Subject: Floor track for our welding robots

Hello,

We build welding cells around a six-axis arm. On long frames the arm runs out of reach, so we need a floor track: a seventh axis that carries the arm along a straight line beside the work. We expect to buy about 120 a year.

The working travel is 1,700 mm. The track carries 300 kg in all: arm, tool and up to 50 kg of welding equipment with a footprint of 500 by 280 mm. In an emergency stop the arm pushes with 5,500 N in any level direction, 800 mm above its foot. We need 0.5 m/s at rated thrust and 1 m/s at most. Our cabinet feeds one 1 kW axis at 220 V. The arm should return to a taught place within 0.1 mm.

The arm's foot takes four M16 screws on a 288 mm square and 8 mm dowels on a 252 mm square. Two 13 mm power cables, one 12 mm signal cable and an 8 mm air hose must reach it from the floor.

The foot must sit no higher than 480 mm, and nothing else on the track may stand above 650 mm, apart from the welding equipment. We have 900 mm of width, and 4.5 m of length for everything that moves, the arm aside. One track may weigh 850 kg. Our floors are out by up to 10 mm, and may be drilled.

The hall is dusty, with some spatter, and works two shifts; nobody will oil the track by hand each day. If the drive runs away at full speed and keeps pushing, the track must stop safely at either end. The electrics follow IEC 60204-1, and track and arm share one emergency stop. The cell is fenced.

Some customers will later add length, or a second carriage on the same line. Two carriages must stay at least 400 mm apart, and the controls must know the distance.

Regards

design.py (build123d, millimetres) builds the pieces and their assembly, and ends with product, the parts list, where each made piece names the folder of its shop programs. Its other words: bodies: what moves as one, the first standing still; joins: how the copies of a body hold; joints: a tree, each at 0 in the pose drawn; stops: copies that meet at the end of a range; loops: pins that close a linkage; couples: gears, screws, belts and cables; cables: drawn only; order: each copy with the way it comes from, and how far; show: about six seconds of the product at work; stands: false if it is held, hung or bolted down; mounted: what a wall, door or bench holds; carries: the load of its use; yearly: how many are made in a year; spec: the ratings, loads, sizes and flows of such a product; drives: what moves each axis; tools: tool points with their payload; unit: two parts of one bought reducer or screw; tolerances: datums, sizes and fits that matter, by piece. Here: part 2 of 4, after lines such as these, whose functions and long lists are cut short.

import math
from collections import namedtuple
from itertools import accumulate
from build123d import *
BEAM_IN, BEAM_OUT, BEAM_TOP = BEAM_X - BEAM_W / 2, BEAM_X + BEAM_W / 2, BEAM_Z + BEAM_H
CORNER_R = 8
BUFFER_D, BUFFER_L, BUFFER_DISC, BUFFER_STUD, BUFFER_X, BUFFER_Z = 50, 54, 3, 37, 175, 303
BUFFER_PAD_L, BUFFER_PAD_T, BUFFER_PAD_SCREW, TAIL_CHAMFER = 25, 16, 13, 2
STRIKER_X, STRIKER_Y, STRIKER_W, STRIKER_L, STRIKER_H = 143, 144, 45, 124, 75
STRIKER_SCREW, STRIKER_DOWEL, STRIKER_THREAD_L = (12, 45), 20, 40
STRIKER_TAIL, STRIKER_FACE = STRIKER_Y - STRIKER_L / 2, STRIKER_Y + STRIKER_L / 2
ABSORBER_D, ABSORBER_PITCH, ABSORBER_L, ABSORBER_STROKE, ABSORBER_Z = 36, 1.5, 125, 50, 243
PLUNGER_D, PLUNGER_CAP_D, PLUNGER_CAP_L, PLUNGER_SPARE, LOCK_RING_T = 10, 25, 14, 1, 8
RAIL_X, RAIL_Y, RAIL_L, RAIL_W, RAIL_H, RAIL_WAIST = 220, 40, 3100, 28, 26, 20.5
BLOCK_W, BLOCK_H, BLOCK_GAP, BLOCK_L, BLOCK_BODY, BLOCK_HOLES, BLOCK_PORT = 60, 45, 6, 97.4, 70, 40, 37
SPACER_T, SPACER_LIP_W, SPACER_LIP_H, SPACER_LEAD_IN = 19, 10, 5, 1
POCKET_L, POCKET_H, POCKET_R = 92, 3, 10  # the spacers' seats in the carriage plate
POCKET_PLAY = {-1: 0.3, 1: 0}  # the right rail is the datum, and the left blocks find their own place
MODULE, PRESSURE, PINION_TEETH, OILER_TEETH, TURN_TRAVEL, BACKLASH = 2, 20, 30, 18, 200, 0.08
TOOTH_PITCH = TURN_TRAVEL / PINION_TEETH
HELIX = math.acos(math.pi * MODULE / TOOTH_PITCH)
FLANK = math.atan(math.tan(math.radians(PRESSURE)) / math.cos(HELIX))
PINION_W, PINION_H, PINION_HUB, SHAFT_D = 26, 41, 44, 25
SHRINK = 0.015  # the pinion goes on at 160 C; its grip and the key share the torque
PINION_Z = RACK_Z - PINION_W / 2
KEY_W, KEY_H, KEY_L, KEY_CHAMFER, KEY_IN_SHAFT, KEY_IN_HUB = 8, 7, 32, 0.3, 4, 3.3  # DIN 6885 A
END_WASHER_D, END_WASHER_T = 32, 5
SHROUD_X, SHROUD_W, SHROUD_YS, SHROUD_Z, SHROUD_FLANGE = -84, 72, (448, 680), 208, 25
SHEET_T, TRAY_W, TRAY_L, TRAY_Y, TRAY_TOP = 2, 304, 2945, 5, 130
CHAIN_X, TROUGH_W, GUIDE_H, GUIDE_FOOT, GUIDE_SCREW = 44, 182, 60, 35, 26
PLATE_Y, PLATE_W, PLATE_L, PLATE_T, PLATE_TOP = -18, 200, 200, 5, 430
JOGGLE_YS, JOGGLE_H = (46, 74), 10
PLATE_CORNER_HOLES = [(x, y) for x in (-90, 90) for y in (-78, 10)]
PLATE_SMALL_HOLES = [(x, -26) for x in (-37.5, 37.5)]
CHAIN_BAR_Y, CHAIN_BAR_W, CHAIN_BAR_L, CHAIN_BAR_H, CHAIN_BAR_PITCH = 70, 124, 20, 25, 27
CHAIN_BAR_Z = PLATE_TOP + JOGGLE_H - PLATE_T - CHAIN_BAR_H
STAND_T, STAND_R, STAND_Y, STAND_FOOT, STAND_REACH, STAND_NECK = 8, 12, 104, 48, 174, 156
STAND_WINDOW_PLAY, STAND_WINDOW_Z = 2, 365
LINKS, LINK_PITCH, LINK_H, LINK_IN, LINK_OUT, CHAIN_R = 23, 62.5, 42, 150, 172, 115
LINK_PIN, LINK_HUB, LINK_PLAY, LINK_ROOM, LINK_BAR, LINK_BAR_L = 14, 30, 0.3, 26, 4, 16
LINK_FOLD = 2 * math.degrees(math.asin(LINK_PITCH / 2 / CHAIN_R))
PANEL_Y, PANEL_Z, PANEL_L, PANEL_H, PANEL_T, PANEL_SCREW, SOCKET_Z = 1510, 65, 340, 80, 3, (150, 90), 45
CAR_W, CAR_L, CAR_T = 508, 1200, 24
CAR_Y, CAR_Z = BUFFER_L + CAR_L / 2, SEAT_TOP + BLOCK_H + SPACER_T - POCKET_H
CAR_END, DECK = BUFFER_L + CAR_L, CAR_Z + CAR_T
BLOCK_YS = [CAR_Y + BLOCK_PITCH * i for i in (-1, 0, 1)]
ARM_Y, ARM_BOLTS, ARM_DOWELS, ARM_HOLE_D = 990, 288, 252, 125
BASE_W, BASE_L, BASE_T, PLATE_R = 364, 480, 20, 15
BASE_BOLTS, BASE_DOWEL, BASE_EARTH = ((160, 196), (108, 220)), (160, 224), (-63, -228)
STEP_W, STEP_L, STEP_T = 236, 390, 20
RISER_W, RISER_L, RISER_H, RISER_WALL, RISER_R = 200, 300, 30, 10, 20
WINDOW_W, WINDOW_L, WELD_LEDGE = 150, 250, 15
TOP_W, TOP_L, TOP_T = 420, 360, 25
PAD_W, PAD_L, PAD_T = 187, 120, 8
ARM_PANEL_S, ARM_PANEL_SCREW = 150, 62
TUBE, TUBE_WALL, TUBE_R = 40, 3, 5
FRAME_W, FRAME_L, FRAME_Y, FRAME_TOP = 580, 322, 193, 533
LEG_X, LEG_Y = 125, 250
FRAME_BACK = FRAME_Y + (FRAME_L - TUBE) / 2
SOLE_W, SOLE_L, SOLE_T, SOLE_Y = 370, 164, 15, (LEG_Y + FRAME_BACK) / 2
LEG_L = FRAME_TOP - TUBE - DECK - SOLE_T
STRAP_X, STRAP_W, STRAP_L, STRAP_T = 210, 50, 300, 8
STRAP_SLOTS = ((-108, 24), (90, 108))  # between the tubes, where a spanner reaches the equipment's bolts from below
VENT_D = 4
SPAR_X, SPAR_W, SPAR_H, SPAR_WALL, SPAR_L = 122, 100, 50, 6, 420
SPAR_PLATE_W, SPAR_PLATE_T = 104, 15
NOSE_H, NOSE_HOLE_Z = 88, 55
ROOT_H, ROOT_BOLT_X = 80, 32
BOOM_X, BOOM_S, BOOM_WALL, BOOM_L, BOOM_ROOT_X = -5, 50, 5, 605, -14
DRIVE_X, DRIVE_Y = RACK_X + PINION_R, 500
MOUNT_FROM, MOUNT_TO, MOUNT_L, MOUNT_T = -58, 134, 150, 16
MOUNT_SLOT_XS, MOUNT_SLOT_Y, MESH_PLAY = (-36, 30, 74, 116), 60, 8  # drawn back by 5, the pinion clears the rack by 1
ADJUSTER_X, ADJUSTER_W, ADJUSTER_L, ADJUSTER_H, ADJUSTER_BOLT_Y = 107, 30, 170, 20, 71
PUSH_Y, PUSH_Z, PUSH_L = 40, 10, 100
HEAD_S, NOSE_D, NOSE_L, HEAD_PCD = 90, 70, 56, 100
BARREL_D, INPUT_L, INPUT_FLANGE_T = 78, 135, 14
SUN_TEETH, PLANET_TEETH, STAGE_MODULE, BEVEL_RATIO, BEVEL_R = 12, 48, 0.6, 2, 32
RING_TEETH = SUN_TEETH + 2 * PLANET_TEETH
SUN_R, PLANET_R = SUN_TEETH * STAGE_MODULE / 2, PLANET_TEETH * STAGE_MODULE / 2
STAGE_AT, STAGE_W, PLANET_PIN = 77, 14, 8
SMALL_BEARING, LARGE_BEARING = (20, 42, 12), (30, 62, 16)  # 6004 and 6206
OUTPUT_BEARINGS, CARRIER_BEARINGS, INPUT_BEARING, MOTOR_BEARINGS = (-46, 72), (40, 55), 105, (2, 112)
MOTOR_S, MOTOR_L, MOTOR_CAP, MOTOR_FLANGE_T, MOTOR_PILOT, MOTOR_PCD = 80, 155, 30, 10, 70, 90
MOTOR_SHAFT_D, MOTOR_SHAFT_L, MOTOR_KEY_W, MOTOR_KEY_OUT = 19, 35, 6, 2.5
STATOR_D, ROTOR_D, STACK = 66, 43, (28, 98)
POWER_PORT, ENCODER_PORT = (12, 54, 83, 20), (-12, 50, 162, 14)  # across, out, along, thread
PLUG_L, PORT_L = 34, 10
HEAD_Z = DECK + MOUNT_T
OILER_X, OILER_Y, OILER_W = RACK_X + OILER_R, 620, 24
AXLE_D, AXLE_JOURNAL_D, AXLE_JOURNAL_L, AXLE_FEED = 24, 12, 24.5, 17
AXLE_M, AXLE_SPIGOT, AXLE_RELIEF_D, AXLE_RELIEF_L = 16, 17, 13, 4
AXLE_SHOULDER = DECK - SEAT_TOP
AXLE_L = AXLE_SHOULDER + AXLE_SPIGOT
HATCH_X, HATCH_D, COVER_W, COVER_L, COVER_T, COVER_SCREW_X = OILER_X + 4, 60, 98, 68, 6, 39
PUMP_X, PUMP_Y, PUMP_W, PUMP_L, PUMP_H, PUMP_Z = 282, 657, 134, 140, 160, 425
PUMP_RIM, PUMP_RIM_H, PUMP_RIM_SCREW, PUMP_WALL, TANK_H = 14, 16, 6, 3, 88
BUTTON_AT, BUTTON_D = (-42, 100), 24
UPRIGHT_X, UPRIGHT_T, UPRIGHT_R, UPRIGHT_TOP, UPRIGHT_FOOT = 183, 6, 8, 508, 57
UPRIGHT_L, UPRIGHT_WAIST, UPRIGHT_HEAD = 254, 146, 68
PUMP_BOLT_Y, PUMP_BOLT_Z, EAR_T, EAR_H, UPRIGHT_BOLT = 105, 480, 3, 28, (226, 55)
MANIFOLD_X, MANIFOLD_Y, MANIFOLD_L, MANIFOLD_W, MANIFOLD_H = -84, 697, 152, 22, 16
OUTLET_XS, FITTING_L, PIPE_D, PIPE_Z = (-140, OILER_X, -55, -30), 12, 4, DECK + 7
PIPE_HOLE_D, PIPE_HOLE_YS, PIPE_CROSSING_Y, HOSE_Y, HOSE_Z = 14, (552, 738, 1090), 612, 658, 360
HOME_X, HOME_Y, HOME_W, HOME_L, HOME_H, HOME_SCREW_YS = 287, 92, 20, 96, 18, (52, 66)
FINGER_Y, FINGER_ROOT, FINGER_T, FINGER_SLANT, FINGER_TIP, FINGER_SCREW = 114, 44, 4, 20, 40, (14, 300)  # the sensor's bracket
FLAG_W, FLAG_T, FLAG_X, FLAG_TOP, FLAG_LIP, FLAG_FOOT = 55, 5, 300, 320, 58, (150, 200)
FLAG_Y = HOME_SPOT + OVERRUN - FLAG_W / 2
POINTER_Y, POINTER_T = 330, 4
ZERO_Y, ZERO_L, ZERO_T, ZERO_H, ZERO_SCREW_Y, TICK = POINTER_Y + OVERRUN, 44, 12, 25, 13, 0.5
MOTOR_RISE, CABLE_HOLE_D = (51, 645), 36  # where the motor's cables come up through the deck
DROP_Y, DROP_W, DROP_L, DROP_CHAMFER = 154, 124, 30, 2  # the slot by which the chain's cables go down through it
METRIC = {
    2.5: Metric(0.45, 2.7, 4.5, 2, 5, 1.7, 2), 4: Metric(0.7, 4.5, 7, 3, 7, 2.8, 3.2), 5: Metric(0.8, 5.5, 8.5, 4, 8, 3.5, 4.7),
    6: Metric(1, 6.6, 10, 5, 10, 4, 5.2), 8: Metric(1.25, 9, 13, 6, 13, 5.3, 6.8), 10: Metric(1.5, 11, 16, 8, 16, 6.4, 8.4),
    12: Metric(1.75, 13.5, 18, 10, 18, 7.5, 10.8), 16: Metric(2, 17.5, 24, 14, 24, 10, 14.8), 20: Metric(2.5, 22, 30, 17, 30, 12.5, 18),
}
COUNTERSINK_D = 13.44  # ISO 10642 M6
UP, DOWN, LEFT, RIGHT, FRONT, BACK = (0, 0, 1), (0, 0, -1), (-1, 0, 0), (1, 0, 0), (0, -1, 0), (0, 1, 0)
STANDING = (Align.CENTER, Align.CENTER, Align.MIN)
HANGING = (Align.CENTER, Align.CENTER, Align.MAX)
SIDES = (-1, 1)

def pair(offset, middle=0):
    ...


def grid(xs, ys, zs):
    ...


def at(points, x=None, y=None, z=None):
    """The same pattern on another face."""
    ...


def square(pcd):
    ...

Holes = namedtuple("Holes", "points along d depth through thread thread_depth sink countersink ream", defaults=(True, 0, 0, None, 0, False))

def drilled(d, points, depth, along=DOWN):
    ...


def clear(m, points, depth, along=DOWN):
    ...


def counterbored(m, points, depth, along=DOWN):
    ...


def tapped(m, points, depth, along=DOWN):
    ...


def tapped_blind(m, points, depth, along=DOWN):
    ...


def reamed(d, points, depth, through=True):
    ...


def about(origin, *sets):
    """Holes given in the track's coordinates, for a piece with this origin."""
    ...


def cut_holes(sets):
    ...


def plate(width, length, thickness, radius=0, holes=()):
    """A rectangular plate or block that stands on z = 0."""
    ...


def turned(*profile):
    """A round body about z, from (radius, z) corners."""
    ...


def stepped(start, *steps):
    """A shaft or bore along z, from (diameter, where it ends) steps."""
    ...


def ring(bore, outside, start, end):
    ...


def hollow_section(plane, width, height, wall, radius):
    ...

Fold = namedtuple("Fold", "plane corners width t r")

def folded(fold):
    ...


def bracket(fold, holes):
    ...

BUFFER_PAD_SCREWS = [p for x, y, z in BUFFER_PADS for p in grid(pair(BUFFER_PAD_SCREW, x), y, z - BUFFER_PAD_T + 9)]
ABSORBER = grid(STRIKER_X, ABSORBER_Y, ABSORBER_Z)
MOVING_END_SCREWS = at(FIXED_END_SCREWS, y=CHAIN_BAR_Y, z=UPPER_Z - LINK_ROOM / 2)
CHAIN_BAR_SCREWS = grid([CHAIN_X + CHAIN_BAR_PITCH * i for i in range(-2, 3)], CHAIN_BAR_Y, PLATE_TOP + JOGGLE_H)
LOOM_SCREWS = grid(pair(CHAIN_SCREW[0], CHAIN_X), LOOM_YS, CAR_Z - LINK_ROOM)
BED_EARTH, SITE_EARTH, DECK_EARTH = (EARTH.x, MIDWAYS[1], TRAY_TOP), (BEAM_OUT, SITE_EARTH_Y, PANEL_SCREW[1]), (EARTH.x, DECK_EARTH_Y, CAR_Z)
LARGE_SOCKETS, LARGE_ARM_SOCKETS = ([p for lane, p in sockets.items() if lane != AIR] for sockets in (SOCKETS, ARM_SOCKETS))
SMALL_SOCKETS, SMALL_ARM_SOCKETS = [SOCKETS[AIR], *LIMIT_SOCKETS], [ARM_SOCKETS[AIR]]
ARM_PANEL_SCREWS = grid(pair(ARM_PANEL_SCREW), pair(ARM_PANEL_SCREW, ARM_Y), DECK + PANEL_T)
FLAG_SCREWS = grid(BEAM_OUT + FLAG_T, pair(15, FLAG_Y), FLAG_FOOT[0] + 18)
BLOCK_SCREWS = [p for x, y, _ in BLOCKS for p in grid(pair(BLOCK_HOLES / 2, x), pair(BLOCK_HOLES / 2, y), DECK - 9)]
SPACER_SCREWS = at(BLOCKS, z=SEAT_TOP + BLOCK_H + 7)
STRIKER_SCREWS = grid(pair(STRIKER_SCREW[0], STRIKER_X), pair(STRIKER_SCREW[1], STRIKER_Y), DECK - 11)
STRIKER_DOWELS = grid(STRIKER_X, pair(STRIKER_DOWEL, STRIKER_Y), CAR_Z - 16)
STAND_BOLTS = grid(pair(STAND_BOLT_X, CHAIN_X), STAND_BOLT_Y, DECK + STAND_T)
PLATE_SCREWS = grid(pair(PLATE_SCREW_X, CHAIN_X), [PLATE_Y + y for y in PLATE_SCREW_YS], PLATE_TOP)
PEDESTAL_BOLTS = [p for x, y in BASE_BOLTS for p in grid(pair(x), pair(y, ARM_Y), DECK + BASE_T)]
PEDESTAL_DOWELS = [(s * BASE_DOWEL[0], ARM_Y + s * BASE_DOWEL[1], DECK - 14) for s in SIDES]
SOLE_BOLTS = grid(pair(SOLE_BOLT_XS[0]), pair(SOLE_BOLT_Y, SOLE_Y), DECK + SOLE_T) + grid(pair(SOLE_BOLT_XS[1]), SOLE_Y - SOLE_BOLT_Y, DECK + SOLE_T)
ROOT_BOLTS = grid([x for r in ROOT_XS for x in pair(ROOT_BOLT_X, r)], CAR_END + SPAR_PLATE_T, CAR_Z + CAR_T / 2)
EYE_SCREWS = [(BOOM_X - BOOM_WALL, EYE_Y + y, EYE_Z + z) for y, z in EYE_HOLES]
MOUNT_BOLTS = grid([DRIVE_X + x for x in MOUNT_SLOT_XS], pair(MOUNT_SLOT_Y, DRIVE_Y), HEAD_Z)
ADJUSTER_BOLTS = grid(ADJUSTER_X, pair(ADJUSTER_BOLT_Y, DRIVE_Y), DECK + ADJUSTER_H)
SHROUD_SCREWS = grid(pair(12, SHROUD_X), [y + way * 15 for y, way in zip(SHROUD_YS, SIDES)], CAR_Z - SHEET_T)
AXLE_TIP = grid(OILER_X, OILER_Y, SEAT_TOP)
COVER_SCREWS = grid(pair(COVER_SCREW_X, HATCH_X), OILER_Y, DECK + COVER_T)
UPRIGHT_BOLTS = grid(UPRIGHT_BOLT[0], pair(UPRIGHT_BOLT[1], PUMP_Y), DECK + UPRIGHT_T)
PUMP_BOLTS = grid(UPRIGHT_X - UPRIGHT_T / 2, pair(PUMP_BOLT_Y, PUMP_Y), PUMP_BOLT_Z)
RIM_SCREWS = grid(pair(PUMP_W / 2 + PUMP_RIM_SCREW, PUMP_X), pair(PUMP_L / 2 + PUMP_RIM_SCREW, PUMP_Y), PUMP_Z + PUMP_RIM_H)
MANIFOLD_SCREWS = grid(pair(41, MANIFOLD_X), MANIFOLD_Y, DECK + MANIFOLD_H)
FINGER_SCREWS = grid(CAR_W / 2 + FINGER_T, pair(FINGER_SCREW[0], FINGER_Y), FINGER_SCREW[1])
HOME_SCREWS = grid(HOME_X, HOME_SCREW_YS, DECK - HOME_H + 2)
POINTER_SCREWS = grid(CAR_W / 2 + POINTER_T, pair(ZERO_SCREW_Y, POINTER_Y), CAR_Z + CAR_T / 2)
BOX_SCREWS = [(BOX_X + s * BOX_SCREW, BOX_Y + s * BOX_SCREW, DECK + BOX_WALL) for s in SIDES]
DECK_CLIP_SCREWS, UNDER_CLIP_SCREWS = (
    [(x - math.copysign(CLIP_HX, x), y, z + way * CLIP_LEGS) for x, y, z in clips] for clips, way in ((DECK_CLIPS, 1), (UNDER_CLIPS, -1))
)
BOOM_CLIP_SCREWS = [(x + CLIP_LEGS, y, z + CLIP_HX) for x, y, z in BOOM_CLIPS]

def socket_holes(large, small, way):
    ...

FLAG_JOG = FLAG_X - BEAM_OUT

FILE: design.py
HOME_FLAG = Fold(
    Plane.XZ,
    [(FLAG_T / 2 + x, z - FLAG_FOOT[0]) for x, z in (
        (0, FLAG_FOOT[0]), (0, FLAG_FOOT[1]), (FLAG_JOG, FLAG_FOOT[1] + FLAG_JOG), (FLAG_JOG, FLAG_TOP - FLAG_T / 2), (FLAG_JOG + FLAG_LIP, FLAG_TOP - FLAG_T / 2))],
    FLAG_W, FLAG_T, FLAG_T,
)


def make_home_flag():
    return bracket(HOME_FLAG, about((BEAM_OUT, FLAG_Y, FLAG_FOOT[0]), clear(6, FLAG_SCREWS, FLAG_T, LEFT)))


ZERO_BLOCK_HOLES = [counterbored(5, grid(pair(ZERO_SCREW_Y), 0, ZERO_T), ZERO_T)]


def make_zero_block():
    with BuildPart() as block:
        Box(ZERO_L, ZERO_H, ZERO_T, align=STANDING)
        with BuildSketch(Plane.XZ):  # the zero tick
            Polygon((0, ZERO_T - TICK), (TICK, ZERO_T), (-TICK, ZERO_T), align=None)
        extrude(amount=ZERO_H, both=True, mode=Mode.SUBTRACT)
        cut_holes(ZERO_BLOCK_HOLES)
    return block.part


# ---------------------------------------------------------------- Carriage

CAR_ORIGIN = (0, CAR_Y, CAR_Z)
CARRIAGE_OPENINGS = [
    (0, ARM_Y, ARM_HOLE_D), (DRIVE_X, DRIVE_Y, NOSE_D + 14), (HATCH_X, OILER_Y, HATCH_D), (*MOTOR_RISE, CABLE_HOLE_D),
]
POCKET_SHOULDERS = {side: side * (RAIL_X - BLOCK_W / 2 - SPACER_LIP_W - POCKET_PLAY[side]) for side in SIDES}
CARRIAGE_PLATE_HOLES = about(
    CAR_ORIGIN,
    counterbored(8, at(BLOCK_SCREWS, z=DECK), CAR_T),
    counterbored(10, at(STRIKER_SCREWS, z=DECK), CAR_T),
    drilled(PIPE_HOLE_D, grid(pair(RAIL_X), PIPE_HOLE_YS, DECK), CAR_T),
    tapped(16, at(PEDESTAL_BOLTS, z=DECK), CAR_T),
    reamed(8, at(PEDESTAL_DOWELS, z=DECK), 16, through=False),  # through the pedestal's base, once that is bolted down
    reamed(10, at(STRIKER_DOWELS, z=DECK), CAR_T),  # together with the striker, once that is screwed on
    tapped(10, at(SOLE_BOLTS + ADJUSTER_BOLTS, z=DECK), CAR_T),
    tapped_blind(8, at(MOUNT_BOLTS + STAND_BOLTS + UPRIGHT_BOLTS, z=DECK), 16),
    tapped_blind(5, at(MANIFOLD_SCREWS + BOX_SCREWS + DECK_CLIP_SCREWS + COVER_SCREWS + ARM_PANEL_SCREWS, z=DECK), 11),
    tapped_blind(8, at(BUFFER_PAD_SCREWS, z=CAR_Z), 15, UP),
    tapped_blind(6, at(SPACER_SCREWS, z=CAR_Z + POCKET_H), 10, UP),
    tapped_blind(6, at(LOOM_SCREWS + [DECK_EARTH], z=CAR_Z), 13, UP),
    tapped_blind(5, at(UNDER_CLIP_SCREWS + SHROUD_SCREWS, z=CAR_Z), 11, UP),
    tapped_blind(10, at(ROOT_BOLTS, y=CAR_END), 23, FRONT),
    tapped_blind(5, at(POINTER_SCREWS + FINGER_SCREWS, x=CAR_W / 2), 11, LEFT),
)


def make_carriage_plate():
    with BuildPart() as carriage:
        with BuildSketch():
            RectangleRounded(CAR_W, CAR_L, CORNER_R)
            for x, y, d in CARRIAGE_OPENINGS:
                with Locations((x, y - CAR_Y)):
                    Circle(d / 2, mode=Mode.SUBTRACT)
        extrude(amount=CAR_T)
        with BuildSketch():  # the cables' slot
            with Locations((CHAIN_X, DROP_Y - CAR_Y)):
                SlotOverall(DROP_W, DROP_L)
        extrude(amount=CAR_T, mode=Mode.SUBTRACT)
        chamfer(carriage.edges(Select.LAST).filter_by(Plane.XY), DROP_CHAMFER)
        with BuildSketch():  # six seats in one plane, each with a shoulder, and open to the edge
            with Locations([(x + side * POCKET_L / 2, y - CAR_Y) for side, x in POCKET_SHOULDERS.items() for y in BLOCK_YS]):
                RectangleRounded(POCKET_L, POCKET_L, POCKET_R)
        extrude(amount=POCKET_H, mode=Mode.SUBTRACT)
        with BuildSketch(Plane.YZ):  # the edge that the buffers bulge over
            with Locations((-CAR_L / 2, CAR_T)):
                Polygon((0, 0), (0, -TAIL_CHAMFER), (TAIL_CHAMFER, 0), align=None)
        extrude(amount=CAR_W / 2, both=True, mode=Mode.SUBTRACT)
        cut_holes(CARRIAGE_PLATE_HOLES)
    return carriage.part


BLOCK_SPACER_HOLES = [clear(8, grid(pair(BLOCK_HOLES / 2), pair(BLOCK_HOLES / 2), SPACER_T), SPACER_T), counterbored(6, [(0, 0, 0)], SPACER_T, UP)]


def make_block_spacer():
    """Screwed into its seat with its back on the shoulder; its lip bears on the guide block's datum side."""
    side, back = BLOCK_W / 2, BLOCK_W / 2 + SPACER_LIP_W
    with BuildPart() as spacer:
        with BuildSketch(Plane.XZ) as section:
            Polygon((-back, -SPACER_LIP_H), (-side, -SPACER_LIP_H), (-side, 0), (side, 0), (side, SPACER_T), (-back, SPACER_T), align=None)
            chamfer(section.vertices().group_by(Axis.Y)[0].sort_by(Axis.X)[-1], SPACER_LEAD_IN)
        extrude(amount=BLOCK_BODY / 2, both=True)
        cut_holes(BLOCK_SPACER_HOLES)
    return spacer.part


BUFFER_PAD_HOLES = [counterbored(8, grid(pair(BUFFER_PAD_SCREW), 0, BUFFER_PAD_T), BUFFER_PAD_T)]


def make_buffer_pad():
    """Carries the carriage plate's edge down over the lower part of a buffer's face."""
    return plate(BUFFER_D, BUFFER_PAD_L, BUFFER_PAD_T, holes=BUFFER_PAD_HOLES)


STRIKER_ORIGIN = (STRIKER_X, STRIKER_Y, CAR_Z - STRIKER_H)
STRIKER_HOLES = about(STRIKER_ORIGIN, tapped_blind(10, at(STRIKER_SCREWS, z=CAR_Z), 19), reamed(10, at(STRIKER_DOWELS, z=CAR_Z), 18, through=False))
STRIKER_BORES = about(
    STRIKER_ORIGIN,
    drilled(ABSORBER_D + 1, at(ABSORBER, y=STRIKER_FACE), STRIKER_L - STRIKER_THREAD_L, FRONT),
    Holes(at(ABSORBER, y=STRIKER_TAIL), BACK, ABSORBER_D - ABSORBER_PITCH, STRIKER_THREAD_L, True, ABSORBER_D, STRIKER_THREAD_L),
)


def make_striker():
    """Holds the shock absorber and trips the overtravel switches; its face meets the stop post just before the absorber bottoms."""
    return plate(STRIKER_W, STRIKER_L, STRIKER_H, holes=STRIKER_HOLES + STRIKER_BORES)


def make_absorber_body():
    """Threaded from end to end; its origin is where the rod comes out."""
    with BuildPart() as body:
        Cylinder(ABSORBER_D / 2, ABSORBER_L, align=HANGING)
        chamfer(body.edges().filter_by(GeomType.CIRCLE), 1)
        Cylinder(PLUNGER_D / 2, ABSORBER_STROKE + 2 * PLUNGER_CAP_L, align=HANGING, mode=Mode.SUBTRACT)
    return body.part


def make_absorber_plunger():
    with BuildPart() as plunger:
        add(stepped(-2 * PLUNGER_CAP_L, (PLUNGER_D, ABSORBER_STROKE), (PLUNGER_CAP_D, ABSORBER_STROKE + PLUNGER_CAP_L)))
        fillet(plunger.edges().sort_by(Axis.Z)[-1], 2)
    return plunger.part


def make_absorber_lock_ring():
    with BuildPart() as lock:
        add(ring(ABSORBER_D, STRIKER_W, 0, LOCK_RING_T))
        with PolarLocations(STRIKER_W / 2, 4):  # for a hook spanner
            Box(4, 5, LOCK_RING_T, align=STANDING, mode=Mode.SUBTRACT)
    return lock.part


CHAIN_BAR_ORIGIN = (CHAIN_X, CHAIN_BAR_Y, CHAIN_BAR_Z)
CHAIN_BAR_HOLES = about(
    CHAIN_BAR_ORIGIN, tapped_blind(6, at(CHAIN_BAR_SCREWS, z=CHAIN_BAR_Z + CHAIN_BAR_H), 13), tapped_blind(6, at(MOVING_END_SCREWS, z=CHAIN_BAR_Z), 13, UP)
)


def make_chain_bar():
    """Packs the chain's moving end down from the cable plate's tail, so that the upper run clears the stand's shelf."""
    return plate(CHAIN_BAR_W, CHAIN_BAR_L, CHAIN_BAR_H, holes=CHAIN_BAR_HOLES)


def make_arm_socket_plate():
    """Shuts the deck's hole under the pedestal; the arm's leads plug into it through the pedestal's top."""
    holes = about((0, ARM_Y, DECK), clear(5, ARM_PANEL_SCREWS, PANEL_T), *socket_holes(LARGE_ARM_SOCKETS, SMALL_ARM_SOCKETS, DOWN))
    return plate(ARM_PANEL_S, ARM_PANEL_S, PANEL_T, CORNER_R, holes)


STAND_H = PLATE_TOP - PLATE_T - DECK
CABLE_STAND = Fold(
    Plane.YZ, [(-STAND_REACH, STAND_H - STAND_T / 2), (0, STAND_H - STAND_T / 2), (0, STAND_T / 2), (-STAND_FOOT, STAND_T / 2)], PLATE_W, STAND_T, STAND_R
)
CABLE_STAND_HOLES = about((CHAIN_X, STAND_Y, DECK), tapped(8, at(PLATE_SCREWS, z=DECK + STAND_H), STAND_T))


def make_cable_stand():
    with BuildPart() as stand:
        add(folded(CABLE_STAND))
        with BuildSketch(Plane.XY.offset(STAND_H)):  # the shelf is narrowed, to let a driver at the foot's bolts
            with Locations([(x, -STAND_REACH) for x in pair(STAND_NECK)]):
                RectangleRounded(STAND_NECK, 2 * (STAND_REACH - 3 * STAND_T), 3)
        extrude(amount=-STAND_T, mode=Mode.SUBTRACT)
        width, reach = CHAIN_BAR_W + 2 * STAND_WINDOW_PLAY, STAND_Y - CHAIN_BAR_Y + CHAIN_BAR_L / 2 + STAND_WINDOW_PLAY
        with BuildSketch(Plane.XY.offset(STAND_H)):  # one window runs round the upper bend: in the shelf for the chain bar,
            RectangleRounded(width, 2 * reach, 4)
        extrude(amount=-STAND_T - STAND_R, mode=Mode.SUBTRACT)
        with BuildSketch(Plane.XZ):  # and in the web for the cables
            with Locations((0, STAND_H)):
                RectangleRounded(width, 2 * (DECK + STAND_H - STAND_WINDOW_Z), 4)
        extrude(amount=STAND_T, both=True, mode=Mode.SUBTRACT)
        cut_holes(CABLE_STAND_HOLES + about((CHAIN_X, STAND_Y, DECK), clear(8, STAND_BOLTS, STAND_T)))
    return stand.part


PLATE_ORIGIN = (CHAIN_X, PLATE_Y, PLATE_TOP - PLATE_T)
CABLE_PLATE = Fold(
    Plane.YZ,
    [(y, PLATE_T / 2 + z) for y, z in ((-PLATE_L / 2, 0), (JOGGLE_YS[0], 0), (JOGGLE_YS[1], JOGGLE_H), (PLATE_L / 2, JOGGLE_H))],
    PLATE_W, PLATE_T, PLATE_T,
)
CABLE_PLATE_HOLES = [
    tapped(6, at(PLATE_SMALL_HOLES, z=PLATE_T), PLATE_T),
    clear(10, at(PLATE_CORNER_HOLES, z=PLATE_T), PLATE_T),
    *about(PLATE_ORIGIN, clear(6, CHAIN_BAR_SCREWS, PLATE_T)._replace(countersink=COUNTERSINK_D)),
]


def make_cable_plate():
    """Carries the chain's moving end on the five screws of its tail, and roofs the bend at the near end of the stroke."""
    return bracket(CABLE_PLATE, CABLE_PLATE_HOLES + about(PLATE_ORIGIN, clear(8, PLATE_SCREWS, PLATE_T)))


def make_pointer():
    drop = CAR_Z + CAR_T / 2 - BEAM_TOP - ZERO_H
    with BuildPart() as pointer:
        with BuildSketch(Plane.YZ) as outline:
            Polygon((0, -drop), (ZERO_L / 2, -CAR_T / 2), (ZERO_L / 2, 10), (-ZERO_L / 2, 10), (-ZERO_L / 2, -CAR_T / 2), align=None)
            fillet(outline.vertices(), 1)
        extrude(amount=POINTER_T)
        cut_holes([clear(5, grid(0, pair(ZERO_SCREW_Y), 0), POINTER_T, RIGHT)])
    return pointer.part


FINGER_ORIGIN = (CAR_W / 2, FINGER_Y, DECK)
SENSOR_BRACKET = Fold(Plane.XZ, [(FINGER_T / 2, -CAR_T), (FINGER_T / 2, FINGER_T / 2), (4 * FINGER_T, FINGER_T / 2)], FINGER_ROOT, FINGER_T, FINGER_T)
SENSOR_BRACKET_HOLES = about(FINGER_ORIGIN, tapped(4, at(HOME_SCREWS, z=DECK + FINGER_T), FINGER_T))


def make_sensor_bracket():
    """Screwed to the carriage's edge; its finger slants out toward the end plate, and the home sensor hangs under it."""
    slant, inner, outer = math.tan(math.radians(FINGER_SLANT)), 2 * FINGER_T, 4 * FINGER_T
    (near, far), tip, reach = pair(FINGER_ROOT / 2), FINGER_TIP - FINGER_Y, HOME_X + (HOME_W - CAR_W) / 2
    with BuildPart() as finger:
        add(folded(SENSOR_BRACKET))
        with BuildSketch() as outline:
            Polygon((inner, far), (inner, near), (inner + (near - tip) * slant, tip), (reach, tip), (reach, far - (reach - outer) / slant), (outer, far), align=None)
            fillet(outline.vertices().group_by(Axis.Y)[0], FINGER_T)
        extrude(amount=FINGER_T)
        cut_holes(SENSOR_BRACKET_HOLES + about(FINGER_ORIGIN, clear(5, FINGER_SCREWS, FINGER_T, LEFT)))
    return finger.part


# ---------------------------------------------------------------- Pedestal

PEDESTAL_BASE_HOLES = about((0, ARM_Y, DECK), clear(16, PEDESTAL_BOLTS, BASE_T)) + [reamed(8, grid(pair(BASE_DOWEL[0]), pair(BASE_DOWEL[1]), BASE_T), BASE_T)]
BASE_EARTH_HOLES = [tapped_blind(6, [(*BASE_EARTH, BASE_T)], 12)]  # for the arm's earth strap


def windowed_plate(width, length, thickness, ledge=0, holes=()):
    with BuildPart() as part:
        with BuildSketch():
            RectangleRounded(width, length, PLATE_R)
            RectangleRounded(WINDOW_W + 2 * ledge, WINDOW_L + 2 * ledge, PLATE_R, mode=Mode.SUBTRACT)
        extrude(amount=thickness)
        cut_holes(holes)
    return part.part


def make_pedestal_base():
    """Its window is wider than the step's, which leaves a ledge for the fillet weld between them."""
    return windowed_plate(BASE_W, BASE_L, BASE_T, WELD_LEDGE, PEDESTAL_BASE_HOLES + BASE_EARTH_HOLES)


def make_pedestal_step():
    return windowed_plate(STEP_W, STEP_L, STEP_T)


def make_pedestal_riser():
    with BuildPart() as riser:
        extrude(hollow_section(Plane.XY, RISER_W, RISER_L, RISER_WALL, RISER_R), amount=RISER_H)
    return riser.part


PEDESTAL_TOP_HOLES = [tapped(16, grid(pair(ARM_BOLTS / 2), pair(ARM_BOLTS / 2), TOP_T), TOP_T)]


def make_pedestal_top():
    with BuildPart() as top:
        with BuildSketch():
            RectangleRounded(TOP_W, TOP_L, PLATE_R)
            Circle(ARM_HOLE_D / 2, mode=Mode.SUBTRACT)
        extrude(amount=TOP_T)
        cut_holes(PEDESTAL_TOP_HOLES)
    return top.part


PAD_X, PAD_Y = (TOP_W - PAD_W) / 2, (TOP_L - PAD_L) / 2


def pad_holes(side):
    """A bolt and a dowel of the arm's foot."""
    bolt, dowel = ([(side * pitch / 2, pitch / 2, PAD_T)] for pitch in (ARM_BOLTS, ARM_DOWELS))
    return about((side * PAD_X, PAD_Y, 0), clear(16, bolt, PAD_T), reamed(8, dowel, PAD_T))


def make_right_hand_pad():
    return plate(PAD_W, PAD_L, PAD_T, PLATE_R, pad_holes(1))


def make_left_hand_pad():
    return plate(PAD_W, PAD_L, PAD_T, PLATE_R, pad_holes(-1))


# ---------------------------------------------------------------- Equipment frame

# A square tube along x: the length of its centre line, and the mitre at each end (the long side is +y).
Bar = namedtuple("Bar", "length start end")
LONG_BAR, SIDE_BAR, MIDDLE_BAR = Bar(FRAME_W - TUBE, 45, 45), Bar(FRAME_L - TUBE, 45, 45), Bar(FRAME_W - 2 * TUBE, 0, 0)
LEG, BACK_SILL, SIDE_SILL = Bar(LEG_L, 0, 0), Bar(2 * LEG_X, 45, 45), Bar(FRAME_BACK - LEG_Y - TUBE / 2, 0, 45)
VENT = [drilled(VENT_D, [(0, 0, -TUBE / 2)], TUBE_WALL, UP)]
SILL_VENT = [drilled(VENT_D, [(0, TUBE / 2, 0)], TUBE_WALL, FRONT)]


def frame_bar(bar, holes=()):
    with BuildPart() as tube:
        extrude(hollow_section(Plane.YZ, TUBE, TUBE, TUBE_WALL, TUBE_R), amount=bar.length / 2 + TUBE, both=True)
        for way, mitre in ((-1, bar.start), (1, bar.end)):
            split(bisect_by=Plane((way * bar.length / 2, 0, 0), z_dir=(-way, math.tan(math.radians(mitre)), 0)))
        cut_holes(holes)
    return tube.part


def make_frame_long_bar():
    return frame_bar(LONG_BAR, VENT)


def make_frame_side_bar():
    return frame_bar(SIDE_BAR)


def make_frame_middle_bar():
    return frame_bar(MIDDLE_BAR, VENT)


def make_frame_leg():
    return frame_bar(LEG, SILL_VENT)


def make_frame_back_sill():
    return frame_bar(BACK_SILL, SILL_VENT)


def make_frame_side_sill():
    return frame_bar(SIDE_SILL)


FRAME_SOLE_HOLES = about((0, SOLE_Y, DECK), clear(10, SOLE_BOLTS, SOLE_T))


def make_frame_sole():
    return plate(SOLE_W, SOLE_L, SOLE_T, CORNER_R, FRAME_SOLE_HOLES)


def make_frame_strap():
    """Lies across the frame's top and carries the equipment, whose hold-down bolts pass through its slots."""
    with BuildPart() as strap:
        with BuildSketch():
            Rectangle(STRAP_W, STRAP_L)
            for near, far in STRAP_SLOTS:
                with Locations((0, (near + far) / 2)):
                    SlotCenterToCenter(far - near, METRIC[8].clearance, rotation=90, mode=Mode.SUBTRACT)
        extrude(amount=STRAP_T)
    return strap.part


# ---------------------------------------------------------------- Spacer arms and sensor arm

SPAR_Y = CAR_END + SPAR_PLATE_T


def make_spacer_arm():
    with BuildPart() as arm:
        with BuildSketch():
            Rectangle(SPAR_W, SPAR_H, align=(Align.CENTER, Align.MIN))
            with Locations((0, SPAR_WALL)):
                Rectangle(SPAR_W - 2 * SPAR_WALL, SPAR_H, align=(Align.CENTER, Align.MIN), mode=Mode.SUBTRACT)
        extrude(amount=SPAR_L)
    return arm.part


SENSOR_ARM_HOLES = [
    clear(6, [(z - DECK, y - SPAR_Y, BOOM_WALL) for _, y, z in EYE_SCREWS], BOOM_WALL),
    tapped(5, [(z - DECK, y - SPAR_Y, 0) for _, y, z in BOOM_CLIP_SCREWS], BOOM_WALL, UP),
]


def make_sensor_arm():
    with BuildPart() as arm:
        with BuildSketch(Plane.XZ):
            Rectangle(BOOM_S, BOOM_WALL, align=Align.MIN)
            Rectangle(BOOM_WALL, BOOM_S, align=Align.MIN)
        extrude(amount=-BOOM_L)
        cut_holes(SENSOR_ARM_HOLES)
    return arm.part


ROOT_PLATE_HOLES = [clear(10, grid(pair(ROOT_BOLT_X), (CAR_T - ROOT_H) / 2, SPAR_PLATE_T), SPAR_PLATE_T)]
NOSE_PLATE_HOLES = [clear(12, grid(0, NOSE_HOLE_Z - NOSE_H / 2, SPAR_PLATE_T), SPAR_PLATE_T)]


def make_root_plate():
    return plate(SPAR_PLATE_W, ROOT_H, SPAR_PLATE_T, 2, ROOT_PLATE_HOLES)


def make_nose_plate():
    return plate(SPAR_PLATE_W, NOSE_H, SPAR_PLATE_T, 2, NOSE_PLATE_HOLES)

# ---------------------------------------------------------------- Drive: mount and pinion

REDUCER_PLATE_HOLES = [
    counterbored(6, grid(square(HEAD_PCD), square(HEAD_PCD), 0), MOUNT_T, UP),
    tapped_blind(8, [(MOUNT_TO, 0, MOUNT_T / 2)], 24, LEFT),
]
LEAD_IN = 0.5


def make_reducer_plate():
    with BuildPart() as mount:
        with BuildSketch():
            with Locations(((MOUNT_FROM + MOUNT_TO) / 2, 0)):
                Rectangle(MOUNT_TO - MOUNT_FROM, MOUNT_L)
            with Locations(grid(MOUNT_SLOT_XS, pair(MOUNT_SLOT_Y), 0)):
                SlotCenterToCenter(2 * MESH_PLAY, METRIC[8].clearance, mode=Mode.SUBTRACT)
        extrude(amount=MOUNT_T)
        with Locations((0, 0, MOUNT_T)):  # 70 H7 for the reducer's pilot
            CounterSinkHole(NOSE_D / 2, NOSE_D / 2 + LEAD_IN, counter_sink_angle=90)
        cut_holes(REDUCER_PLATE_HOLES)
    return mount.part


ADJUSTING_BLOCK_HOLES = [
    clear(10, grid(0, pair(ADJUSTER_BOLT_Y), ADJUSTER_H), ADJUSTER_H),
    tapped(8, grid(ADJUSTER_W / 2, pair(PUSH_Y), PUSH_Z), ADJUSTER_W, LEFT),
    clear(8, grid(ADJUSTER_W / 2, 0, MOUNT_T / 2), ADJUSTER_W, LEFT),
]


def make_adjusting_block():
    return plate(ADJUSTER_W, ADJUSTER_L, ADJUSTER_H, holes=ADJUSTING_BLOCK_HOLES)


def helical_teeth(teeth, width):
    """Left-handed involute teeth from z = 0; at half the width one of them points to -x."""
    pitch_r = teeth * TOOTH_PITCH / math.tau
    base_r, root_r, tip_r = pitch_r * math.cos(FLANK), pitch_r - 1.25 * MODULE, pitch_r + MODULE
    twist = width * math.tan(HELIX) / pitch_r
    start_r = max(base_r, root_r + 0.3)

    def point(tooth, side, r):
        roll = math.acos(base_r / max(r, start_r))
        half = (TOOTH_PITCH / 2 - BACKLASH) / 2 / pitch_r + math.tan(FLANK) - FLANK - math.tan(roll) + roll
        angle = math.pi + twist / 2 + math.tau * tooth / teeth + side * half
        return (r * math.cos(angle), r * math.sin(angle))

    with BuildSketch() as section:
        with BuildLine():
            for i in range(teeth):
                for side in SIDES:
                    Spline([point(i, side, start_r + (tip_r - start_r) * f) for f in (0, 0.2, 0.55, 1)])
                Line(point(i, -1, tip_r), point(i, 1, tip_r))
                Polyline(point(i, 1, start_r), point(i, 1, root_r), point(i + 1, -1, root_r), point(i + 1, -1, start_r))
        make_face()
    return Solid.extrude_linear_with_rotation(section.face(), (0, 0, 0), (0, 0, width), -math.degrees(twist))


def make_pinion():
    with BuildPart() as pinion:
        add(helical_teeth(PINION_TEETH, PINION_W))
        with Locations((0, 0, PINION_H)):
            Cylinder(PINION_HUB / 2, PINION_H - PINION_W, align=HANGING)
            CounterSinkHole((SHAFT_D - SHRINK) / 2, SHAFT_D / 2 + LEAD_IN, counter_sink_angle=90)
        Box(SHAFT_D / 2 + KEY_IN_HUB, KEY_W, PINION_H, align=(Align.MIN, Align.CENTER, Align.MIN), mode=Mode.SUBTRACT)
    return pinion.part


KEY_FLOOR = Plane((SHAFT_D / 2 - KEY_IN_SHAFT, 0, PINION_Z + PINION_H / 2 - HEAD_Z), x_dir=UP, z_dir=RIGHT)


def make_key():
    with BuildPart() as key:
        with BuildSketch():
            SlotOverall(KEY_L, KEY_W)
        extrude(amount=KEY_H)
        chamfer(key.faces().filter_by(Axis.Z).edges(), KEY_CHAMFER)
    return key.part


SHROUD_L, SHROUD_DROP = SHROUD_YS[1] - SHROUD_YS[0], SHROUD_Z - CAR_Z
PINION_GUARD = Fold(
    Plane.YZ,
    [(-SHROUD_FLANGE, -SHEET_T / 2), (0, -SHEET_T / 2), (0, SHROUD_DROP), (SHROUD_L, SHROUD_DROP), (SHROUD_L, -SHEET_T / 2), (SHROUD_L + SHROUD_FLANGE, -SHEET_T / 2)],
    SHROUD_W, SHEET_T, 2,
)
SHROUD_WALL_X = SHROUD_W / 2 + PINION_GUARD.r + SHEET_T / 2
PINION_GUARD_WALL = PINION_GUARD._replace(
    plane=Plane.XZ.offset(-SHROUD_L / 2), corners=[(0, SHROUD_DROP), (SHROUD_WALL_X, SHROUD_DROP), (SHROUD_WALL_X, -SHEET_T)], width=SHROUD_L - 4 * SHEET_T
)


def make_pinion_guard():
    """Shields the nips of pinion and oiling gear from both ends, from below and from the chain's side."""
    with BuildPart() as guard:
        add(folded(PINION_GUARD_WALL))
        split(bisect_by=Plane.YZ.offset(SHROUD_W / 2))
        add(folded(PINION_GUARD))
        cut_holes(about((SHROUD_X, SHROUD_YS[0], CAR_Z), clear(5, SHROUD_SCREWS, SHEET_T, UP)))
    return guard.part


def make_end_washer():
    with BuildPart() as washer:
        add(ring(METRIC[8].clearance, END_WASHER_D, 0, END_WASHER_T))
        chamfer(washer.edges().group_by(Axis.Z)[-1].sort_by(SortBy.RADIUS)[-1], LEAD_IN)
    return washer.part


OILER_AXLE_HOLES = [
    tapped_blind(6, [(0, 0, 0)], 12, UP)._replace(depth=AXLE_L / 2 + 1),  # the oil way, which the end screw plugs
    tapped_blind(6, [(0, 0, AXLE_L)], 7)._replace(depth=AXLE_L / 2 + 1),
    drilled(3, [(0, AXLE_JOURNAL_D / 2, AXLE_FEED)], AXLE_JOURNAL_D, FRONT),
]


def make_oiler_axle():
    with BuildPart() as axle:
        add(stepped(0, (AXLE_JOURNAL_D, AXLE_JOURNAL_L), (AXLE_D, AXLE_SHOULDER), (AXLE_RELIEF_D, AXLE_SHOULDER + AXLE_RELIEF_L), (AXLE_M, AXLE_L)))
        ends = axle.edges().sort_by(Axis.Z)
        chamfer([ends[0], ends[-1]], LEAD_IN)
        cut_holes(OILER_AXLE_HOLES)
    return axle.part


OILER_COVER_HOLES = about((HATCH_X, OILER_Y, DECK), clear(5, COVER_SCREWS, COVER_T), drilled(AXLE_M + 0.5, at(AXLE_TIP, z=DECK + COVER_T), COVER_T))


def make_oiler_cover():
    """The axle hangs from it: with its two screws out it slides out of mesh, and lifts the felt gear through the deck."""
    with BuildPart() as cover:
        with BuildSketch():
            RectangleRounded(COVER_W, COVER_L, HATCH_D / 2)
        extrude(amount=COVER_T)
        cut_holes(OILER_COVER_HOLES)
    return cover.part


def make_oiling_gear():
    with BuildPart() as gear:
        add(helical_teeth(OILER_TEETH, OILER_W))
        Hole(AXLE_JOURNAL_D / 2 + 0.1)
    return gear.part


# ---------------------------------------------------------------- Drive: the bought reducer and motor

RUN = 0.05  # gap between parts that roll on each other


def race(size, play):
    bore, outside, width = size
    r, ball = (bore + outside) / 4 - 1.5 + play, width / 4 + play
    return [(r, 0), (r, width / 2 - ball), (r + 3, width / 2 - ball / 2), (r + 3, width / 2 + ball / 2), (r, width / 2 + ball), (r, width)]


def make_inner_ring(size):
    return turned((size[0] / 2, 0), *race(size, 0), (size[0] / 2, size[2]))


def make_outer_ring(size):
    return turned((size[1] / 2, 0), (size[1] / 2, size[2]), *race(size, RUN)[::-1])


INPUT_PLANE = Plane((0, 0, HEAD_S / 2), x_dir=BACK, z_dir=RIGHT)
REDUCER_HOLES = [
    tapped(6, grid(square(HEAD_PCD), square(HEAD_PCD), 0), 14, UP),
    tapped(6, grid(INPUT_L, square(MOTOR_PCD), [HEAD_S / 2 + z for z in square(MOTOR_PCD)]), INPUT_FLANGE_T, LEFT),
]
SEAL_D, SEAL_W, RING_D, STAGE_ROOM = 47, 7, 72, 66


def make_reducer_housing():
    (low, high), (first, second) = OUTPUT_BEARINGS, CARRIER_BEARINGS
    (_, small, small_w), (_, large, large_w) = SMALL_BEARING, LARGE_BEARING
    with BuildPart() as housing:
        Box(HEAD_S, HEAD_S, HEAD_S, align=STANDING)
        chamfer(housing.edges().filter_by(Axis.Z), 4)
        Cylinder(NOSE_D / 2 - 0.01, NOSE_L, align=HANGING)
        chamfer(housing.edges().sort_by(Axis.Z)[0], 1)
        with BuildSketch(INPUT_PLANE):
            Circle(BARREL_D / 2)
        extrude(amount=INPUT_L - INPUT_FLANGE_T)
        with BuildSketch(INPUT_PLANE.offset(INPUT_L)):
            RectangleRounded(MOTOR_S, MOTOR_S, 4)
        extrude(amount=-INPUT_FLANGE_T)
        add(stepped(-NOSE_L, (SEAL_D, low), (large, low + large_w), (48, 16), (72, high - 3), (37, high), (small, high + small_w), (36, high + small_w + 1)), mode=Mode.SUBTRACT)
        add(INPUT_PLANE * stepped(
            0, (37, first), (small, first + small_w), (37, second), (small, second + small_w), (37, second + small_w + 1), (STAGE_ROOM, STAGE_AT),
            (RING_D, STAGE_AT + STAGE_W), (STAGE_ROOM, INPUT_BEARING - 4), (49, INPUT_BEARING), (large, INPUT_BEARING + large_w), (49, INPUT_L - 4), (MOTOR_PILOT, INPUT_L),
        ), mode=Mode.SUBTRACT)
        cut_holes(REDUCER_HOLES)
    return housing.part


def make_output_shaft():
    """With the bevel wheel."""
    shoulder, apex, rise = PINION_Z + PINION_H - HEAD_Z, HEAD_S / 2 - RUN, BEVEL_R / BEVEL_RATIO
    low, high = OUTPUT_BEARINGS
    with BuildPart() as shaft:
        add(stepped(shoulder - PINION_H + 1, (SHAFT_D, shoulder), (LARGE_BEARING[0], low + LARGE_BEARING[2]), (36, 20), (26, high), (SMALL_BEARING[0], high + SMALL_BEARING[2])))
        chamfer(shaft.edges().sort_by(Axis.Z)[0], LEAD_IN)
        add(turned((0, 19), (BEVEL_R - 4, 19), (BEVEL_R, apex - rise), (0.7 * BEVEL_R, apex - 0.7 * rise), (0, apex - 0.7 * rise)))
        with BuildSketch(KEY_FLOOR):
            SlotOverall(KEY_L, KEY_W)
        extrude(amount=KEY_H, mode=Mode.SUBTRACT)
        cut_holes(OUTPUT_SHAFT_HOLES)
    return shaft.part


OUTPUT_SHAFT_HOLES = [tapped(8, [(0, 0, PINION_Z + 1 - HEAD_Z)], 19, UP)]
PLANETS = [((SUN_R + PLANET_R) * math.cos(math.tau * i / 3), (SUN_R + PLANET_R) * math.sin(math.tau * i / 3), STAGE_AT) for i in range(3)]


def make_planet_carrier():
    """With the bevel pinion."""
    r, shoulder = BEVEL_R / BEVEL_RATIO, CARRIER_BEARINGS[1] + SMALL_BEARING[2]
    with BuildPart() as carrier:
        add(turned((0, 0.7 * BEVEL_R), (0.7 * r, 0.7 * BEVEL_R), (r, BEVEL_R), (0, BEVEL_R)))
        add(stepped(BEVEL_R, (25, CARRIER_BEARINGS[0]), (SMALL_BEARING[0], shoulder), (25, shoulder + 2), (54, STAGE_AT - 0.2)))
        with Locations(at(PLANETS, z=STAGE_AT - 1)):
            Cylinder(PLANET_PIN / 2 - RUN / 2, STAGE_W + 2, align=STANDING)
        add(ring(20, 54, STAGE_AT + STAGE_W + 0.2, STAGE_AT + STAGE_W + 5))
    return carrier.part


def make_planet():
    return ring(PLANET_PIN, 2 * (PLANET_R - RUN), 0, STAGE_W)


def make_ring_gear():
    return ring(RING_TEETH * STAGE_MODULE, RING_D, 0, STAGE_W)


def motor_shaft_end():
    """The keyed end, from the motor's flange toward -z."""
    with BuildPart() as end:
        with BuildSketch():
            Circle(MOTOR_SHAFT_D / 2)
            Rectangle(MOTOR_KEY_W, MOTOR_SHAFT_D / 2 + MOTOR_KEY_OUT, align=(Align.CENTER, Align.MIN))
        extrude(amount=-MOTOR_SHAFT_L)
    return end.part


def make_sun_shaft():
    with BuildPart() as sun:
        add(stepped(STAGE_AT + 0.5, (2 * SUN_R, INPUT_L - MOTOR_SHAFT_L - 3), (35, INPUT_BEARING), (LARGE_BEARING[0], INPUT_L - 5)))
        add(Pos(0, 0, INPUT_L) * motor_shaft_end(), mode=Mode.SUBTRACT)
    return sun.part


def make_shaft_seal():
    lip, rim = LARGE_BEARING[0] / 2, SEAL_D / 2
    return turned((lip + 2, 0), (rim, 0), (rim, SEAL_W), (rim - 1.5, SEAL_W), (rim - 1.5, 1.5), (lip + 3, 1.5), (lip + 2, 6), (lip, 6), (lip, 5))


def motor_socket(port):
    """An angled socket on the motor's side, its thread toward the flange."""
    x, y, z, d = port
    with BuildPart() as socket:
        with Locations((x, MOTOR_S / 2 - 2, z)):
            Box(d + 4, y + d / 2 + 4 - MOTOR_S / 2, d + 4, align=(Align.CENTER, Align.MIN, Align.MIN))
        fillet(socket.edges().filter_by(Axis.Z).group_by(Axis.Y)[-1], d / 2)
        with Locations((x, y, z)):
            Cylinder(d / 2, PORT_L, align=HANGING)
    return socket.part


def motor_section(z):
    with BuildSketch(Plane.XY.offset(z)) as section:
        Rectangle(MOTOR_S, MOTOR_S)
        with Locations(grid(pair(MOTOR_S / 2), pair(MOTOR_S / 2), 0)):  # flutes, which let a driver at the flange screws
            RectangleRounded(29, 29, 6, mode=Mode.SUBTRACT)
    return section.sketch


def make_motor_housing():
    (front, rear), (_, seat_d, width) = MOTOR_BEARINGS, SMALL_BEARING
    with BuildPart() as housing:
        with BuildSketch():
            RectangleRounded(MOTOR_S, MOTOR_S, 4)
        extrude(amount=MOTOR_FLANGE_T)
        extrude(motor_section(0), amount=MOTOR_L)
        Cylinder(MOTOR_PILOT / 2 - 0.01, 3, align=HANGING)
        add(motor_socket(POWER_PORT))
        add(stepped(
            -3, (22, 0), (36, front), (seat_d, front + width), (36, front + width + 2), (STATOR_D, rear - 2), (36, rear), (seat_d, rear + width),
            (36, rear + width + 2), (STATOR_D, MOTOR_L),
        ), mode=Mode.SUBTRACT)
        cut_holes([clear(6, grid(square(MOTOR_PCD), square(MOTOR_PCD), MOTOR_FLANGE_T), MOTOR_FLANGE_T)])
    return housing.part


def make_motor_stator():
    with BuildPart() as stator:
        add(ring(ROTOR_D + 1, STATOR_D, *STACK))
        add(ring(ROTOR_D + 5, STATOR_D - 5, STACK[0] - 9, STACK[1] + 9))  # end windings
    return stator.part


def make_motor_rotor():
    (front, rear), (journal, _, width) = MOTOR_BEARINGS, SMALL_BEARING
    with BuildPart() as rotor:
        add(stepped(0, (journal, front + width), (25, STACK[0]), (ROTOR_D, STACK[1]), (25, rear), (journal, MOTOR_L - 9), (50, MOTOR_L - 6), (9, MOTOR_L + 16)))
        add(motor_shaft_end())
    return rotor.part


def make_motor_brake():
    """Coil body and pressure plate, round the disc on the rotor."""
    with BuildPart() as brake:
        add(ring(24, STATOR_D, MOTOR_BEARINGS[1] + SMALL_BEARING[2] + 2, MOTOR_L))
        add(ring(20, 54, MOTOR_L - 9.2, MOTOR_L - 5.8), mode=Mode.SUBTRACT)
    return brake.part


def make_motor_encoder():
    return ring(9.4, 44, MOTOR_L, MOTOR_L + 20)


def make_motor_cap():
    with BuildPart() as cap:
        extrude(motor_section(MOTOR_L), amount=MOTOR_CAP)
        add(motor_socket(ENCODER_PORT))
        add(stepped(MOTOR_L, (STATOR_D - 4, MOTOR_L + MOTOR_CAP - 3)), mode=Mode.SUBTRACT)
    return cap.part


def make_plug(thread, cable):
    with BuildPart() as plug:
        add(stepped(0, (thread + 4, PORT_L + 4), (thread + 1, PLUG_L - 8), (cable + 5, PLUG_L)))
        add(stepped(0, (thread, PORT_L), (cable, PLUG_L)), mode=Mode.SUBTRACT)
    return plug.part


# ---------------------------------------------------------------- Oil

PUMP_UPRIGHT = Fold(Plane.XZ, [(0, UPRIGHT_TOP - DECK), (0, UPRIGHT_T / 2), (UPRIGHT_FOOT, UPRIGHT_T / 2)], UPRIGHT_WAIST, UPRIGHT_T, UPRIGHT_R)


def make_pump_upright():
    with BuildPart() as upright:
        add(folded(PUMP_UPRIGHT))
        with BuildSketch(Plane.YZ):
            with Locations((0, UPRIGHT_TOP - DECK)):
                RectangleRounded(UPRIGHT_L, UPRIGHT_HEAD, CORNER_R, align=(Align.CENTER, Align.MAX))
        extrude(amount=UPRIGHT_T / 2, both=True)
        cut_holes(about((UPRIGHT_X, PUMP_Y, DECK), clear(8, UPRIGHT_BOLTS, UPRIGHT_T), clear(8, PUMP_BOLTS, UPRIGHT_T, RIGHT)))
    return upright.part


PUMP_OUTLET = (PUMP_X - 50, PUMP_Y + (PUMP_L + PUMP_RIM) / 2, PUMP_Z)
PUMP_LEAD_IN = (PUMP_X - 50, PUMP_Y - (PUMP_L + PUMP_RIM) / 2, PUMP_Z)


def make_pump_housing():
    with BuildPart() as housing:
        with BuildSketch():
            RectangleRounded(PUMP_W + 2 * PUMP_RIM, PUMP_L + 2 * PUMP_RIM, 10)
        extrude(amount=PUMP_RIM_H)
        fillet(housing.edges().group_by(Axis.Z)[-1], 4)
        with BuildSketch():
            RectangleRounded(PUMP_W + 8, PUMP_L + 8, 10)
        extrude(amount=2 * PUMP_RIM_H)
        chamfer(housing.edges().group_by(Axis.Z)[-1], 3)
        with BuildSketch():
            RectangleRounded(PUMP_W, PUMP_L, CORNER_R)
        extrude(amount=PUMP_H)
        fillet(housing.edges().group_by(Axis.Z)[-1], 6)
        with BuildSketch():
            RectangleRounded(PUMP_W - 2 * PUMP_WALL, PUMP_L - 2 * PUMP_WALL, CORNER_R)
        extrude(amount=PUMP_H - PUMP_WALL - 1, mode=Mode.SUBTRACT)
        cut_holes(about((PUMP_X, PUMP_Y, PUMP_Z), drilled(PIPE_D, [PUMP_OUTLET, PUMP_LEAD_IN], 10, UP), drilled(4, RIM_SCREWS, PUMP_RIM_H)))
    return housing.part


def make_pump_tank():
    with BuildPart() as tank:
        with BuildSketch():
            RectangleRounded(PUMP_W, PUMP_L, CORNER_R)
        extrude(amount=-TANK_H)
        offset(amount=-PUMP_WALL, openings=tank.faces().sort_by(Axis.Z)[-1])
    return tank.part


def make_pump_works():
    """Deck, motor above it, and gear pump and float switch in the oil."""
    with BuildPart() as works:
        with BuildSketch():
            RectangleRounded(PUMP_W - 2 * PUMP_WALL, PUMP_L - 2 * PUMP_WALL, CORNER_R)
        extrude(amount=PUMP_WALL)
        add(stepped(12 - TANK_H, (40, 36 - TANK_H), (16, 0), (56, 80)))
        add(Pos(40, 40) * stepped(16 - TANK_H, (24, 36 - TANK_H), (8, 1)))
    return works.part


PUMP_HANGER_X = UPRIGHT_X + UPRIGHT_T / 2


def make_pump_hanger():
    with BuildPart() as hanger:
        with BuildSketch(Plane.YZ):
            SlotCenterToCenter(2 * PUMP_BOLT_Y, EAR_H)
        extrude(amount=EAR_T)
        with BuildSketch(Plane.YZ):
            with Locations([(y, 0) for y in pair(PUMP_L / 3)]):
                Rectangle(16, EAR_H)
        extrude(amount=PUMP_X - PUMP_W / 2 - PUMP_HANGER_X)
        cut_holes([clear(8, grid(0, pair(PUMP_BOLT_Y), 0), EAR_T, RIGHT)])
    return hanger.part


def make_pump_button():
    return stepped(0, (BUTTON_D, 7), (BUTTON_D - 8, 12))


OUTLETS_BACK = grid(OUTLET_XS, MANIFOLD_Y + MANIFOLD_W / 2 + FITTING_L, PIPE_Z)
OUTLETS_FRONT = grid(OUTLET_XS[:3], MANIFOLD_Y - MANIFOLD_W / 2 - FITTING_L, PIPE_Z)
INLET = (MANIFOLD_X + MANIFOLD_L / 2 + FITTING_L, MANIFOLD_Y, PIPE_Z)


def make_oil_fitting():
    with BuildPart() as fitting:
        with BuildSketch():
            RegularPolygon(4, 6, major_radius=False)
        extrude(amount=FITTING_L - 4)
        add(stepped(-5, (6, 0), (7, FITTING_L)))
        add(stepped(-5, (2.5, 2), (PIPE_D, FITTING_L)), mode=Mode.SUBTRACT)
    return fitting.part


def make_distributor():
    origin = (MANIFOLD_X, MANIFOLD_Y, DECK)
    with BuildPart() as manifold:
        Box(MANIFOLD_L, MANIFOLD_W, MANIFOLD_H, align=STANDING)
        for mouths, way in ((OUTLETS_BACK, BACK), (OUTLETS_FRONT, FRONT), ([INLET], RIGHT)):
            with Locations(*[Plane(Vector(p) - Vector(origin), z_dir=way).offset(-FITTING_L).location for p in mouths]):
                add(make_oil_fitting())
        cut_holes(about(origin, clear(5, MANIFOLD_SCREWS, MANIFOLD_H)))
    return manifold.part


# ---------------------------------------------------------------- Cable chain
# Each link has its pins on x at y = 0, and its eyes one pitch along +y; it folds toward +z.

CHEEK_MID = (LINK_IN + LINK_OUT) / 4


def cheek(start, end, y, way, reach, scalloped):
    """Half the thickness of a side plate: a hub at its own pivot y, and a scallop round the next hub.
    The shoulders beside the scallop stop the next link when it lies straight, and when it is folded to the bend radius."""
    r = LINK_H / 2
    with BuildPart() as part:
        with BuildSketch(Plane.YZ.offset(start)):
            back = r * math.tan(math.radians(LINK_FOLD)) * scalloped
            Polygon(*[(y, -r), (y + way * reach, -r), (y + way * reach, 0), (y + way * (reach - back), r), (y, r)][::way], align=None)
            with Locations((y, 0)):
                Circle(LINK_HUB / 2)
            if scalloped:
                with Locations((y + way * reach, 0)):
                    Circle(LINK_HUB / 2 + LINK_PLAY, mode=Mode.SUBTRACT)
        extrude(amount=end - start)
    return part.part


def pin_cheek(reach, scalloped=True):
    with BuildPart() as part:
        add(cheek(LINK_IN / 2, CHEEK_MID - LINK_PLAY / 2, 0, 1, reach, scalloped))
        with BuildSketch(Plane.YZ.offset(LINK_IN / 2)):
            Circle(LINK_PIN / 2)
        extrude(amount=(LINK_OUT - LINK_IN) / 2)
    return part.part


def eye_cheek(y, reach, scalloped=True):
    with BuildPart() as part:
        add(cheek(CHEEK_MID + LINK_PLAY / 2, LINK_OUT / 2, y, -1, reach, scalloped))
        cut_holes([drilled(LINK_PIN + LINK_PLAY, [(0, y, 0)], LINK_OUT, RIGHT)])
    return part.part
